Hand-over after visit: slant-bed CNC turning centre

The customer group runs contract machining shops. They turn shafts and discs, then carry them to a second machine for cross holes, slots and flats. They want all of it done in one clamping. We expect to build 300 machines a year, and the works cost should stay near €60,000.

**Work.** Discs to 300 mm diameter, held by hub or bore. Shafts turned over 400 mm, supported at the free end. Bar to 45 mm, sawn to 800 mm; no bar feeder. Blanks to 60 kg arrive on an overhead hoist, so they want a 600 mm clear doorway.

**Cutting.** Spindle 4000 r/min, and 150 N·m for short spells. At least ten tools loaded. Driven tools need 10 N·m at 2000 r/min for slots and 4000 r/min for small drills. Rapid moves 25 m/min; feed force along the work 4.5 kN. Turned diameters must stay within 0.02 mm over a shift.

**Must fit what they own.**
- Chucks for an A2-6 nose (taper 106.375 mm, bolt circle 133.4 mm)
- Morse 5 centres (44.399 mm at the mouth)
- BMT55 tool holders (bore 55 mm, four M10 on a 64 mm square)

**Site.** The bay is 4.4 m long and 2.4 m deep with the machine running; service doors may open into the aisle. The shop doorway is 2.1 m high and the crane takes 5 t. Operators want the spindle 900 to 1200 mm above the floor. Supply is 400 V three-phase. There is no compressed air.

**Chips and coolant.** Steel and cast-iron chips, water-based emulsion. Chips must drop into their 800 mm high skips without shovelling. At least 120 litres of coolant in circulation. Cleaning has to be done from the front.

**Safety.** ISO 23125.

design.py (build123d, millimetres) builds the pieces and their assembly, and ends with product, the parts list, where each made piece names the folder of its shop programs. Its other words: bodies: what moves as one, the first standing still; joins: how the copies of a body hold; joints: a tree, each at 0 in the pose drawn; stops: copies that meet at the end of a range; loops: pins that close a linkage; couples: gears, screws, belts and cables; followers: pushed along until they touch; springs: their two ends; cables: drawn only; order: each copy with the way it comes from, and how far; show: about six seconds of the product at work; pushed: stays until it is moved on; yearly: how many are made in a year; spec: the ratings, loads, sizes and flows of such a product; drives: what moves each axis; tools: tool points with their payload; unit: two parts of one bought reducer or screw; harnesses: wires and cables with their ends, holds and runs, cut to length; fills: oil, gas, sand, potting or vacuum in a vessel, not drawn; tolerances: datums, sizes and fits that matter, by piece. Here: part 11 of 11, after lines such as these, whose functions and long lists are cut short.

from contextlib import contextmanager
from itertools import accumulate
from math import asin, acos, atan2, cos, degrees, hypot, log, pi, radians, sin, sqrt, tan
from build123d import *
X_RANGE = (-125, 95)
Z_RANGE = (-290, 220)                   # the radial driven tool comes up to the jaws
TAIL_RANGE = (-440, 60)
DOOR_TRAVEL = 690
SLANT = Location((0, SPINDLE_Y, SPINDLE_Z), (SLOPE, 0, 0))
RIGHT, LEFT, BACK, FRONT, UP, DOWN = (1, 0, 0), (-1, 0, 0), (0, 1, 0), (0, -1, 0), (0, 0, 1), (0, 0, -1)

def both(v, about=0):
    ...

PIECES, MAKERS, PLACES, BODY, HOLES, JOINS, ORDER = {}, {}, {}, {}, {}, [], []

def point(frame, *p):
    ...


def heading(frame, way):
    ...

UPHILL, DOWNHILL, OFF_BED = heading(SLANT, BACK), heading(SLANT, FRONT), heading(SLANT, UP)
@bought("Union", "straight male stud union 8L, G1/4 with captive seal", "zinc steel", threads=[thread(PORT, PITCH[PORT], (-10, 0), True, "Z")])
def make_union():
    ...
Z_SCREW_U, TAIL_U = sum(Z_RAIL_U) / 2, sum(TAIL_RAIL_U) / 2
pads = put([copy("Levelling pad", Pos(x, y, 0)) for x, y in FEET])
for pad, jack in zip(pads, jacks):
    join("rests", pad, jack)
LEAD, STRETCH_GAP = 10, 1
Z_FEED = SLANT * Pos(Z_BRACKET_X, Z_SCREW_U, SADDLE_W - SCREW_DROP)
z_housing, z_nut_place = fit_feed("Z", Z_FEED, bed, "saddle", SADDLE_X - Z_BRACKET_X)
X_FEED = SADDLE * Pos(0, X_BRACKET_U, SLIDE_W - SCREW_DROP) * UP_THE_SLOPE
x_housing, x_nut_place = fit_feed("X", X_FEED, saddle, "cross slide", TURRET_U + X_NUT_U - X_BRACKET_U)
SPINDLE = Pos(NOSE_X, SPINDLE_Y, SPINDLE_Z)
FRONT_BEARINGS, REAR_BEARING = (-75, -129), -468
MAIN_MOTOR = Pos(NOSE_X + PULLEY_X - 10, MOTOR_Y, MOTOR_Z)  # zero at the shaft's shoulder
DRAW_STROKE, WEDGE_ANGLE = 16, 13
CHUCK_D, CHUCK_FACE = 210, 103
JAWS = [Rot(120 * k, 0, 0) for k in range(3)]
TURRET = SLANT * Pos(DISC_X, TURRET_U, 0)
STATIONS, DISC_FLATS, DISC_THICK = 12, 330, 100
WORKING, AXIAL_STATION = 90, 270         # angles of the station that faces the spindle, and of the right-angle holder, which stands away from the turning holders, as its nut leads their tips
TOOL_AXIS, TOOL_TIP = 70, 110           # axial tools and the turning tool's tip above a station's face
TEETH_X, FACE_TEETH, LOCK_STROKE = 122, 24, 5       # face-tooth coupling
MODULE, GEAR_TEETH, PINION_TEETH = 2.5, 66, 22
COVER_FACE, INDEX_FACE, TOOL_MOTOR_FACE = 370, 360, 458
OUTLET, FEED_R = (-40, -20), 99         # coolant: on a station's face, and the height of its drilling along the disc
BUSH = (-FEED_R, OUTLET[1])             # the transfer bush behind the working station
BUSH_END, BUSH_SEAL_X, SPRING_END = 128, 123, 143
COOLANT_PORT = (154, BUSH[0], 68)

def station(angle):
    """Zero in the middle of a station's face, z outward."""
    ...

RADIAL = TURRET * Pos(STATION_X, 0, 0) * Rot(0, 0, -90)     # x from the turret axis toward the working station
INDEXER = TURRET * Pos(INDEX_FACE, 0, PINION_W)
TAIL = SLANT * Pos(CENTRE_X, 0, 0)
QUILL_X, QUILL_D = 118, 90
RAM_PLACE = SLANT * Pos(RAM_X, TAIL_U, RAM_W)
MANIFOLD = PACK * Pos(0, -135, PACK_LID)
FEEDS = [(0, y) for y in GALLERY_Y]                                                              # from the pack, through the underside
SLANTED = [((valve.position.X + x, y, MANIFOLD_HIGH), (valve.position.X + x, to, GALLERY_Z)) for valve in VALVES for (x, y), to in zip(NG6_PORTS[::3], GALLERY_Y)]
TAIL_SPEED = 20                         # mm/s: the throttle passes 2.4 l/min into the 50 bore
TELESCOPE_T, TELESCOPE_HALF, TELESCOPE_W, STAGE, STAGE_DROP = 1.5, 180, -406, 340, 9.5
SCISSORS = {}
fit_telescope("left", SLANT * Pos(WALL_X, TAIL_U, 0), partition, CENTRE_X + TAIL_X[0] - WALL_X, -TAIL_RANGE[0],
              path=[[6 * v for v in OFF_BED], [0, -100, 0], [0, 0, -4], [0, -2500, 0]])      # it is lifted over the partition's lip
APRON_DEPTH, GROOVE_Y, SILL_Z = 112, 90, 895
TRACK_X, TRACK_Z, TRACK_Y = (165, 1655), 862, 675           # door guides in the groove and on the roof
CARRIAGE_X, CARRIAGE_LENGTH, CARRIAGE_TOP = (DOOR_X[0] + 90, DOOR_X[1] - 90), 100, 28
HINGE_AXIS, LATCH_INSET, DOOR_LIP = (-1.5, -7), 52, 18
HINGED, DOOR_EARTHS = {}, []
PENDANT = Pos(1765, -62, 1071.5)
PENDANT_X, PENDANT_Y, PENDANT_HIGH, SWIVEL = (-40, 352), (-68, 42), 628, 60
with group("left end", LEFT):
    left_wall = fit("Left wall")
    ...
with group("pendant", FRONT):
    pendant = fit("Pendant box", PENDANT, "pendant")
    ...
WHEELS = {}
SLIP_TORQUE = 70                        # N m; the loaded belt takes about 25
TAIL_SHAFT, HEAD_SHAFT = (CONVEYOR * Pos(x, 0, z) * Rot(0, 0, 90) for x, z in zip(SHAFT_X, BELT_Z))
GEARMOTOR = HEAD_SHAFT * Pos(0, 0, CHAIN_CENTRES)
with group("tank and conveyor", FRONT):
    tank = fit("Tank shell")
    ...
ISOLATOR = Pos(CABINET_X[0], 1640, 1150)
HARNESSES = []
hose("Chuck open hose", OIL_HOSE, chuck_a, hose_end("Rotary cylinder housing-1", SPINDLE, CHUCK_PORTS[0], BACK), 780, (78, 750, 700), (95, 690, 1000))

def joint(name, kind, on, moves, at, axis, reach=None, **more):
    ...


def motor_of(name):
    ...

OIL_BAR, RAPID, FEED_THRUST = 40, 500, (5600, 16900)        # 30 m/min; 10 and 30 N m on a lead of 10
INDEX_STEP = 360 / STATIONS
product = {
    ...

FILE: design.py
    "pieces": PIECES,
    "bodies": {body: [c for c in BODY if BODY[c] == body] for body in dict.fromkeys(BODY.values())},
    "joins": JOINS,         # tank and conveyor pan are welded tight, other sheet by stitches or spots; wipers, foam and tie bases are self-adhesive
    "joints": [
        joint("z axis", "slide", "frame", "saddle", point(z_nut_place, 0, 0, 0), RIGHT, Z_RANGE),
        joint("x axis", "slide", "saddle", "cross slide", point(x_nut_place, 0, 0, 0), UPHILL, X_RANGE),
        joint("z screw", "hinge", "frame", "z screw", point(Z_FEED, 19, 0, 0), RIGHT),
        joint("x screw", "hinge", "saddle", "x screw", point(X_FEED, 19, 0, 0), UPHILL),
        joint("spindle", "hinge", "frame", "spindle", point(SPINDLE, FRONT_BEARINGS[0], 0, 0), RIGHT),
        joint("main rotor", "hinge", "frame", "main rotor", point(MAIN_MOTOR, -60, 0, 0), RIGHT),
        joint("chuck", "slide", "spindle", "draw tube", point(SPINDLE, -670, 0, 0), RIGHT, both(DRAW_STROKE / 2)),
        *[joint(f"jaw {k}", "slide", "spindle", f"jaw {k}", point(SPINDLE * jaw, 80, 0, 80), heading(jaw, UP)) for k, jaw in enumerate(JAWS, 1)],
        joint("turret lock", "slide", "cross slide", "locking piston", point(TURRET, 150, 0, 0), RIGHT, (0, LOCK_STROKE)),
        joint("turret", "hinge", "cross slide", "tool disc", point(TURRET, 240, 0, 0), RIGHT, after={"turret lock": LOCK_STROKE}, holds_by=["Locking piston-1", "Disc tooth ring-1"]),
        joint("transfer bush", "slide", "cross slide", "transfer bush", point(TURRET, BUSH_SEAL_X, *BUSH), RIGHT, (-1, 2)),
        joint("index pinion", "hinge", "cross slide", "index pinion", point(INDEXER, 20, 0, 0), RIGHT),
        joint("tool drive", "hinge", "cross slide", "tool drive", point(TURRET, 220, 0, 0), RIGHT),
        joint("radial shaft", "hinge", "cross slide", "radial shaft", point(RADIAL, 44, 0, 0), DOWNHILL),
        joint("live tool", "hinge", "tool disc", "live tool", point(RADIAL, DISC_FLATS / 2, 0, 0), DOWNHILL),
        joint("tailstock", "slide", "frame", "tailstock", point(RAM_PLACE, 0, 0, 0), RIGHT, TAIL_RANGE, after={"x axis": X_RANGE[1]}),     # the control, not a catch, keeps the turret out of its way
        joint("centre", "hinge", "tailstock", "centre", point(TAIL, 70, 0, 0), RIGHT),
        *[joint(f"telescope {side}", "slide", "frame", f"telescope {side}", point(SLANT, x, TAIL_U, TELESCOPE_W), RIGHT, [v / 2 for v in TAIL_RANGE]) for side, x in (("left", 1150), ("right", 2250))],
        *[joint(moves, "hinge", on, moves, pivots[k].position, OFF_BED) for side, pivots in SCISSORS.items()
          for k, on, moves in ((0, "frame", f"first link {side}"), (1, f"first link {side}", f"scissor bar {side}"), (3, f"scissor bar {side}", f"last link {side}"))],
        joint("door", "slide", "frame", "door", (CARRIAGE_X[0], GROOVE_Y - 10, TRACK_Z), LEFT, (0, DOOR_TRAVEL)),
        joint("pendant", "hinge", "frame", "pendant", PENDANT.position, DOWN, (0, SWIVEL), holds_by=["Swivel spring washer-1", "Pendant pivot-2"]),
        *[joint(name, "hinge", "frame", name, point(place, *HINGE_AXIS, 0), heading(place, DOWN), (0, 120), after={name + " latch": 90}) for name, (place, _) in HINGED.items()],
        *[joint(name + " latch", "hinge", name, name + " latch", point(place, 0, 0, 0), heading(place, BACK), (0, 90), holds_by=[f"Latch body-{k}", f"Latch handle-{k}"])
          for k, (name, (_, place)) in enumerate(HINGED.items(), 1)],
        joint("isolator", "hinge", "frame", "isolator", ISOLATOR.position, RIGHT, (0, 90), holds_by=["Isolator-1", "Isolator spindle-1"]),
        joint("conveyor", "hinge", "frame", "head shaft", HEAD_SHAFT.position, BACK),
        joint("tail shaft", "hinge", "frame", "tail shaft", TAIL_SHAFT.position, BACK),
        joint("conveyor rotor", "hinge", "frame", "conveyor rotor", point(GEARMOTOR, -140, 0, 0), BACK),
        *[joint(name, "hinge", "frame", name, place.position, heading(place, BACK)) for name, place in WHEELS.items()],
    ],
    "stops": [
        {"joint": "door", "at": DOOR_TRAVEL, "between": ["Door carriage-1", "Door buffer-1"]},
        {"joint": "door", "at": 0, "between": ["Door cheek-2", "Door seal-1"]},
        *[{"joint": "pendant", "at": angle, "between": ["Pivot plate-1", stop_pin]} for angle in (0, SWIVEL)],
    ],
    "loops": [{"between": pair, "at": list(pivots[k].position), "axis": OFF_BED} for side, pivots in SCISSORS.items()
              for k, pair in ((2, [f"scissor bar {side}", f"telescope {side}"]), (4, [f"last link {side}", "tailstock"]))],
    "couples": [
        *[{"follows": f"{a.lower()} screw", "drive": f"{a.lower()} axis", "ratio": -360 / LEAD, "between": [f"{a} ball screw-1", f"Ball nut-{k}"], "unit": True} for k, a in enumerate("ZX", 1)],
        {"follows": "main rotor", "drive": "spindle", "between": ["Motor pulley-1", "Spindle pulley-1"], "belt": "Spindle belt-1"},
        {"follows": "index pinion", "drive": "turret", "ratio": -GEAR_TEETH / PINION_TEETH, "between": ["Index pinion-1", "Index gear-1"]},
        {"follows": "radial shaft", "drive": "tool drive", "ratio": -1, "between": ["Radial bevel gear-1", "Bevel gear-1"]},
        {"follows": "tail shaft", "drive": "conveyor", "between": ["Belt sprocket-3", "Belt sprocket-1"], "belt": "Conveyor belt-1"},
        {"follows": "conveyor rotor", "drive": "conveyor", "between": ["Torque limiter-1", "Chain sprocket-1"], "belt": "Drive chain-1"},
    ],
    "followers": [
        *[{"joint": f"jaw {k}", "between": [f"Master jaw-{k}", "Chuck wedge-1"], "pushed": True} for k in (1, 2, 3)],
        {"joint": "live tool", "between": ["Radial holder spindle-1", "Radial shaft-1"], "pushed": True},      # a tang in a slot, driven either way
        {"joint": "transfer bush", "between": ["Transfer bush-1", "Tool disc-1"], "toward": -1},
    ],
    "springs": [{"copy": "Bush spring-1", "from": ["cross slide", point(TURRET, SPRING_END, *BUSH)], "to": ["transfer bush", point(TURRET, BUSH_END, *BUSH)]}],
    "drives": [
        *[{"joint": f"{a.lower()} axis", "by": [f"{a} motor case-1", f"Feed motor shaft-{k}"], "rated": FEED_THRUST[0], "peak": FEED_THRUST[1], "speed": RAPID, "brake": a == "X"}
          for k, a in enumerate("ZX", 1)],
        {"joint": "spindle", "by": motor_of("Main"), "rated": 130, "peak": 178, "speed": 27000, "brake": True},       # 4500 r/min; the brake is the calliper on the spindle's disc
        {"joint": "chuck", "by": ["Rotary cylinder barrel-1", "Rotary cylinder piston-1"], "rated": 33000, "peak": 60000, "speed": 20},     # 22 and 40 bar
        {"joint": "turret lock", "by": ["Turret housing-1", "Locking piston-1"], "rated": 60000, "peak": 60000, "speed": 20},
        {"joint": "turret", "by": motor_of("Index"), "rated": 65, "peak": 195, "speed": 600},
        {"joint": "tool drive", "by": motor_of("Tool"), "rated": 15, "peak": 45, "speed": 30000},                     # 5000 r/min
        {"joint": "tailstock", "by": ["Tail cylinder barrel-1", "Tail cylinder rod-1"], "rated": 7800, "peak": 7800, "speed": TAIL_SPEED},
        {"joint": "conveyor", "by": motor_of("Conveyor"), "rated": SLIP_TORQUE, "peak": SLIP_TORQUE, "speed": 56},       # the gear motor gives 160; the torque limiter passes no more than this
    ],
    "tools": [
        {"on": "Chuck body-1", "at": point(SPINDLE, CHUCK_FACE + 100, 0, 0), "payload_kg": 80},
        {"on": "Turning tool-1", "at": point(TURRET * station(WORKING - INDEX_STEP), -82, 0, TOOL_TIP), "payload_kg": 5},
    ],
    # Supplies: mains 3 x 400 V 40 A (27 kVA) through the isolator and the 50 A breaker; DC link 600 V from the supply module; 24 V 20 A from the power supply.
    #   Main motor 11 kW, its fan, its encoder and the spindle encoder: spindle drive, 4G6 screened, 4G1, 2 x 4 pairs.
    #   X motor with its 24 V brake, Z motor: servo drive 1, 1.5 mm2; index motor 0.75 mm2, tool motor 2.5 mm2: servo drive 2; each screened, with an absolute encoder cable.
    #   Power pack 1.5 kW, coolant pump 750 W, flushing pump 250 W, conveyor 200 W: from the distribution block, a motor breaker and a contactor each, 4G1.5.
    #   The electronic breaker shares out 24 V to the relay board, safety relay, drives, I/O unit, heat exchanger and pendant.
    #   The I/O unit works the valves, contactors, lubricator, lamps and door lock through the relay board, and reads pedal, chuck stroke and lubricator through it;
    #   the switches for turret locked, tailstock back, chuck pressure and tailstock pressure go straight to its inputs (3 x 0.34), and the service door's lock to an output (2 x 0.5).
    #   The spindle runs only while the pressure switches report the set clamping pressures; both doors are unlocked only at standstill.
    #   Emergency stop and the guard locks of sliding door and service door: two channels each to the safety relay, which drops the drive contactor and the drives' safe torque off.
    #   Control unit and machine keypad: 24 V 3 A and the drive and I/O buses, over the roof, down the column and in a loop to the pendant's back.
    #   Protective earth: from the mains terminals to the earth bar, and on to drives, cabinet, its doors, bed and enclosure.
    "cables": [],
    "tolerances": {
        # Each dowelled piece is aligned and screwed down first; its dowel holes are then finished through both pieces, which stay a pair.
        "together": [["Headstock", "Bed"], ["Turret housing", "Cross slide"], ["Tailstock body", "Tailstock base"], ["Fixed tooth ring", "Turret housing"],
                     *[[bracket, base] for bracket in ("Motor bracket", "End bracket") for base in ("Bed", "Saddle")], ["Nut housing", "Saddle"], ["Nut housing", "Cross slide"]],
    },
    "fills": [{"in": "Power pack-1", "of": "mineral oil", "litres": 22}, {"in": "Lubricator-1", "of": "mineral oil", "litres": 2}],      # the coolant is filled in by the user
    "harnesses": HARNESSES,
    "order": ORDER,
    "show": [
        {"move": {"door": DOOR_TRAVEL, "pendant": SWIVEL / 2, "chuck": DRAW_STROKE / 2}, "seconds": 1},
        {"move": {"chuck": 0, "turret lock": LOCK_STROKE, "tailstock": -60}, "seconds": 0.4},
        {"move": {"turret": INDEX_STEP, "tailstock": -120}, "seconds": 0.4},
        {"move": {"turret lock": 0, "tailstock": -160}, "seconds": 0.3},
        {"move": {"x axis": -50, "z axis": -40, "spindle": 720, "conveyor": 30}, "seconds": 0.6, "steady": True},
        {"move": {"z axis": -190, "spindle": 2160, "conveyor": 90}, "seconds": 1.2, "steady": True},
        {"move": {"x axis": 70, "z axis": 80, "spindle": 2880, "conveyor": 120}, "seconds": 0.6},
        {"move": {"turret lock": LOCK_STROKE}, "seconds": 0.3},
        {"move": {"turret": 0}, "seconds": 0.3},
        {"move": {"turret lock": 0, "z axis": -160}, "seconds": 0.5},
        {"move": {"x axis": -30, "tool drive": 1080}, "seconds": 0.6, "steady": True},
        {"move": {"x axis": 0, "z axis": 0, "tailstock": 0, "door": 0, "pendant": 0}, "seconds": 1},
    ],
    "spec": {
        "size": [3950, 1920, 1870],         # with the conveyor; 2750 long without it
        "grams": 4200000,
        "volts": 400, "watts": 22000, "ip": 54,         # IP 54 is that of the electrical cabinet
        "mates": [["Spindle-1", "A2-6 nose", point(SPINDLE, 0, 0, 0), RIGHT],
                  ["Tailstock quill-1", "MT5 socket", point(TAIL, QUILL_X, 0, 0), LEFT],
                  ["Turret rear cover-1", "servo 130 input", point(TURRET, TOOL_MOTOR_FACE, 0, 0), RIGHT],
                  ["Motor plate-1", "IEC 132M base"],
                  ["Motor pulley-1", "keyed hub 38"],
                  ["Manifold-1", "NG6 subplate"],
                  ["Machine panel-1", "22 hole"]],
        "flows": [{"of": "water", "bar": 4, "in": point(TURRET, *COOLANT_PORT[:2], COOLANT_PORT[2] - 25), "out": point(TURRET * station(WORKING), *OUTLET, -3), "bore": 4},      # coolant emulsion
                  *[{"of": "mineral oil", "bar": bar, "in": point(MANIFOLD, *feed, 4), "out": point(MANIFOLD, *(Vector(mouth) * 0.95 + Vector(end) * 0.05)), "bore": 5}
                    for bar, feed, (mouth, end) in zip((OIL_BAR, 1), FEEDS, SLANTED)]],
        "work": [{"drive": "x axis", "by": "motor", "out": "x axis", "travel": 220, "newtons": 4000, "rated": FEED_THRUST[0]},
                 {"drive": "z axis", "by": "motor", "out": "z axis", "travel": 510, "newtons": 5000, "rated": FEED_THRUST[0]},
                 {"drive": "tailstock", "by": "fluid", "out": "tailstock", "travel": 500, "newtons": 7000, "rated": 7800}],
        "loads": [{"on": "Turning tool-1", "newtons": 4000, "way": heading(SLANT, DOWN)},
                  {"on": "Live centre point-1", "newtons": 7000, "way": RIGHT},
                  {"joint": "spindle", "newton_metres": 178},
                  {"in": "Turret housing-1", "bar": OIL_BAR}],
    },
}
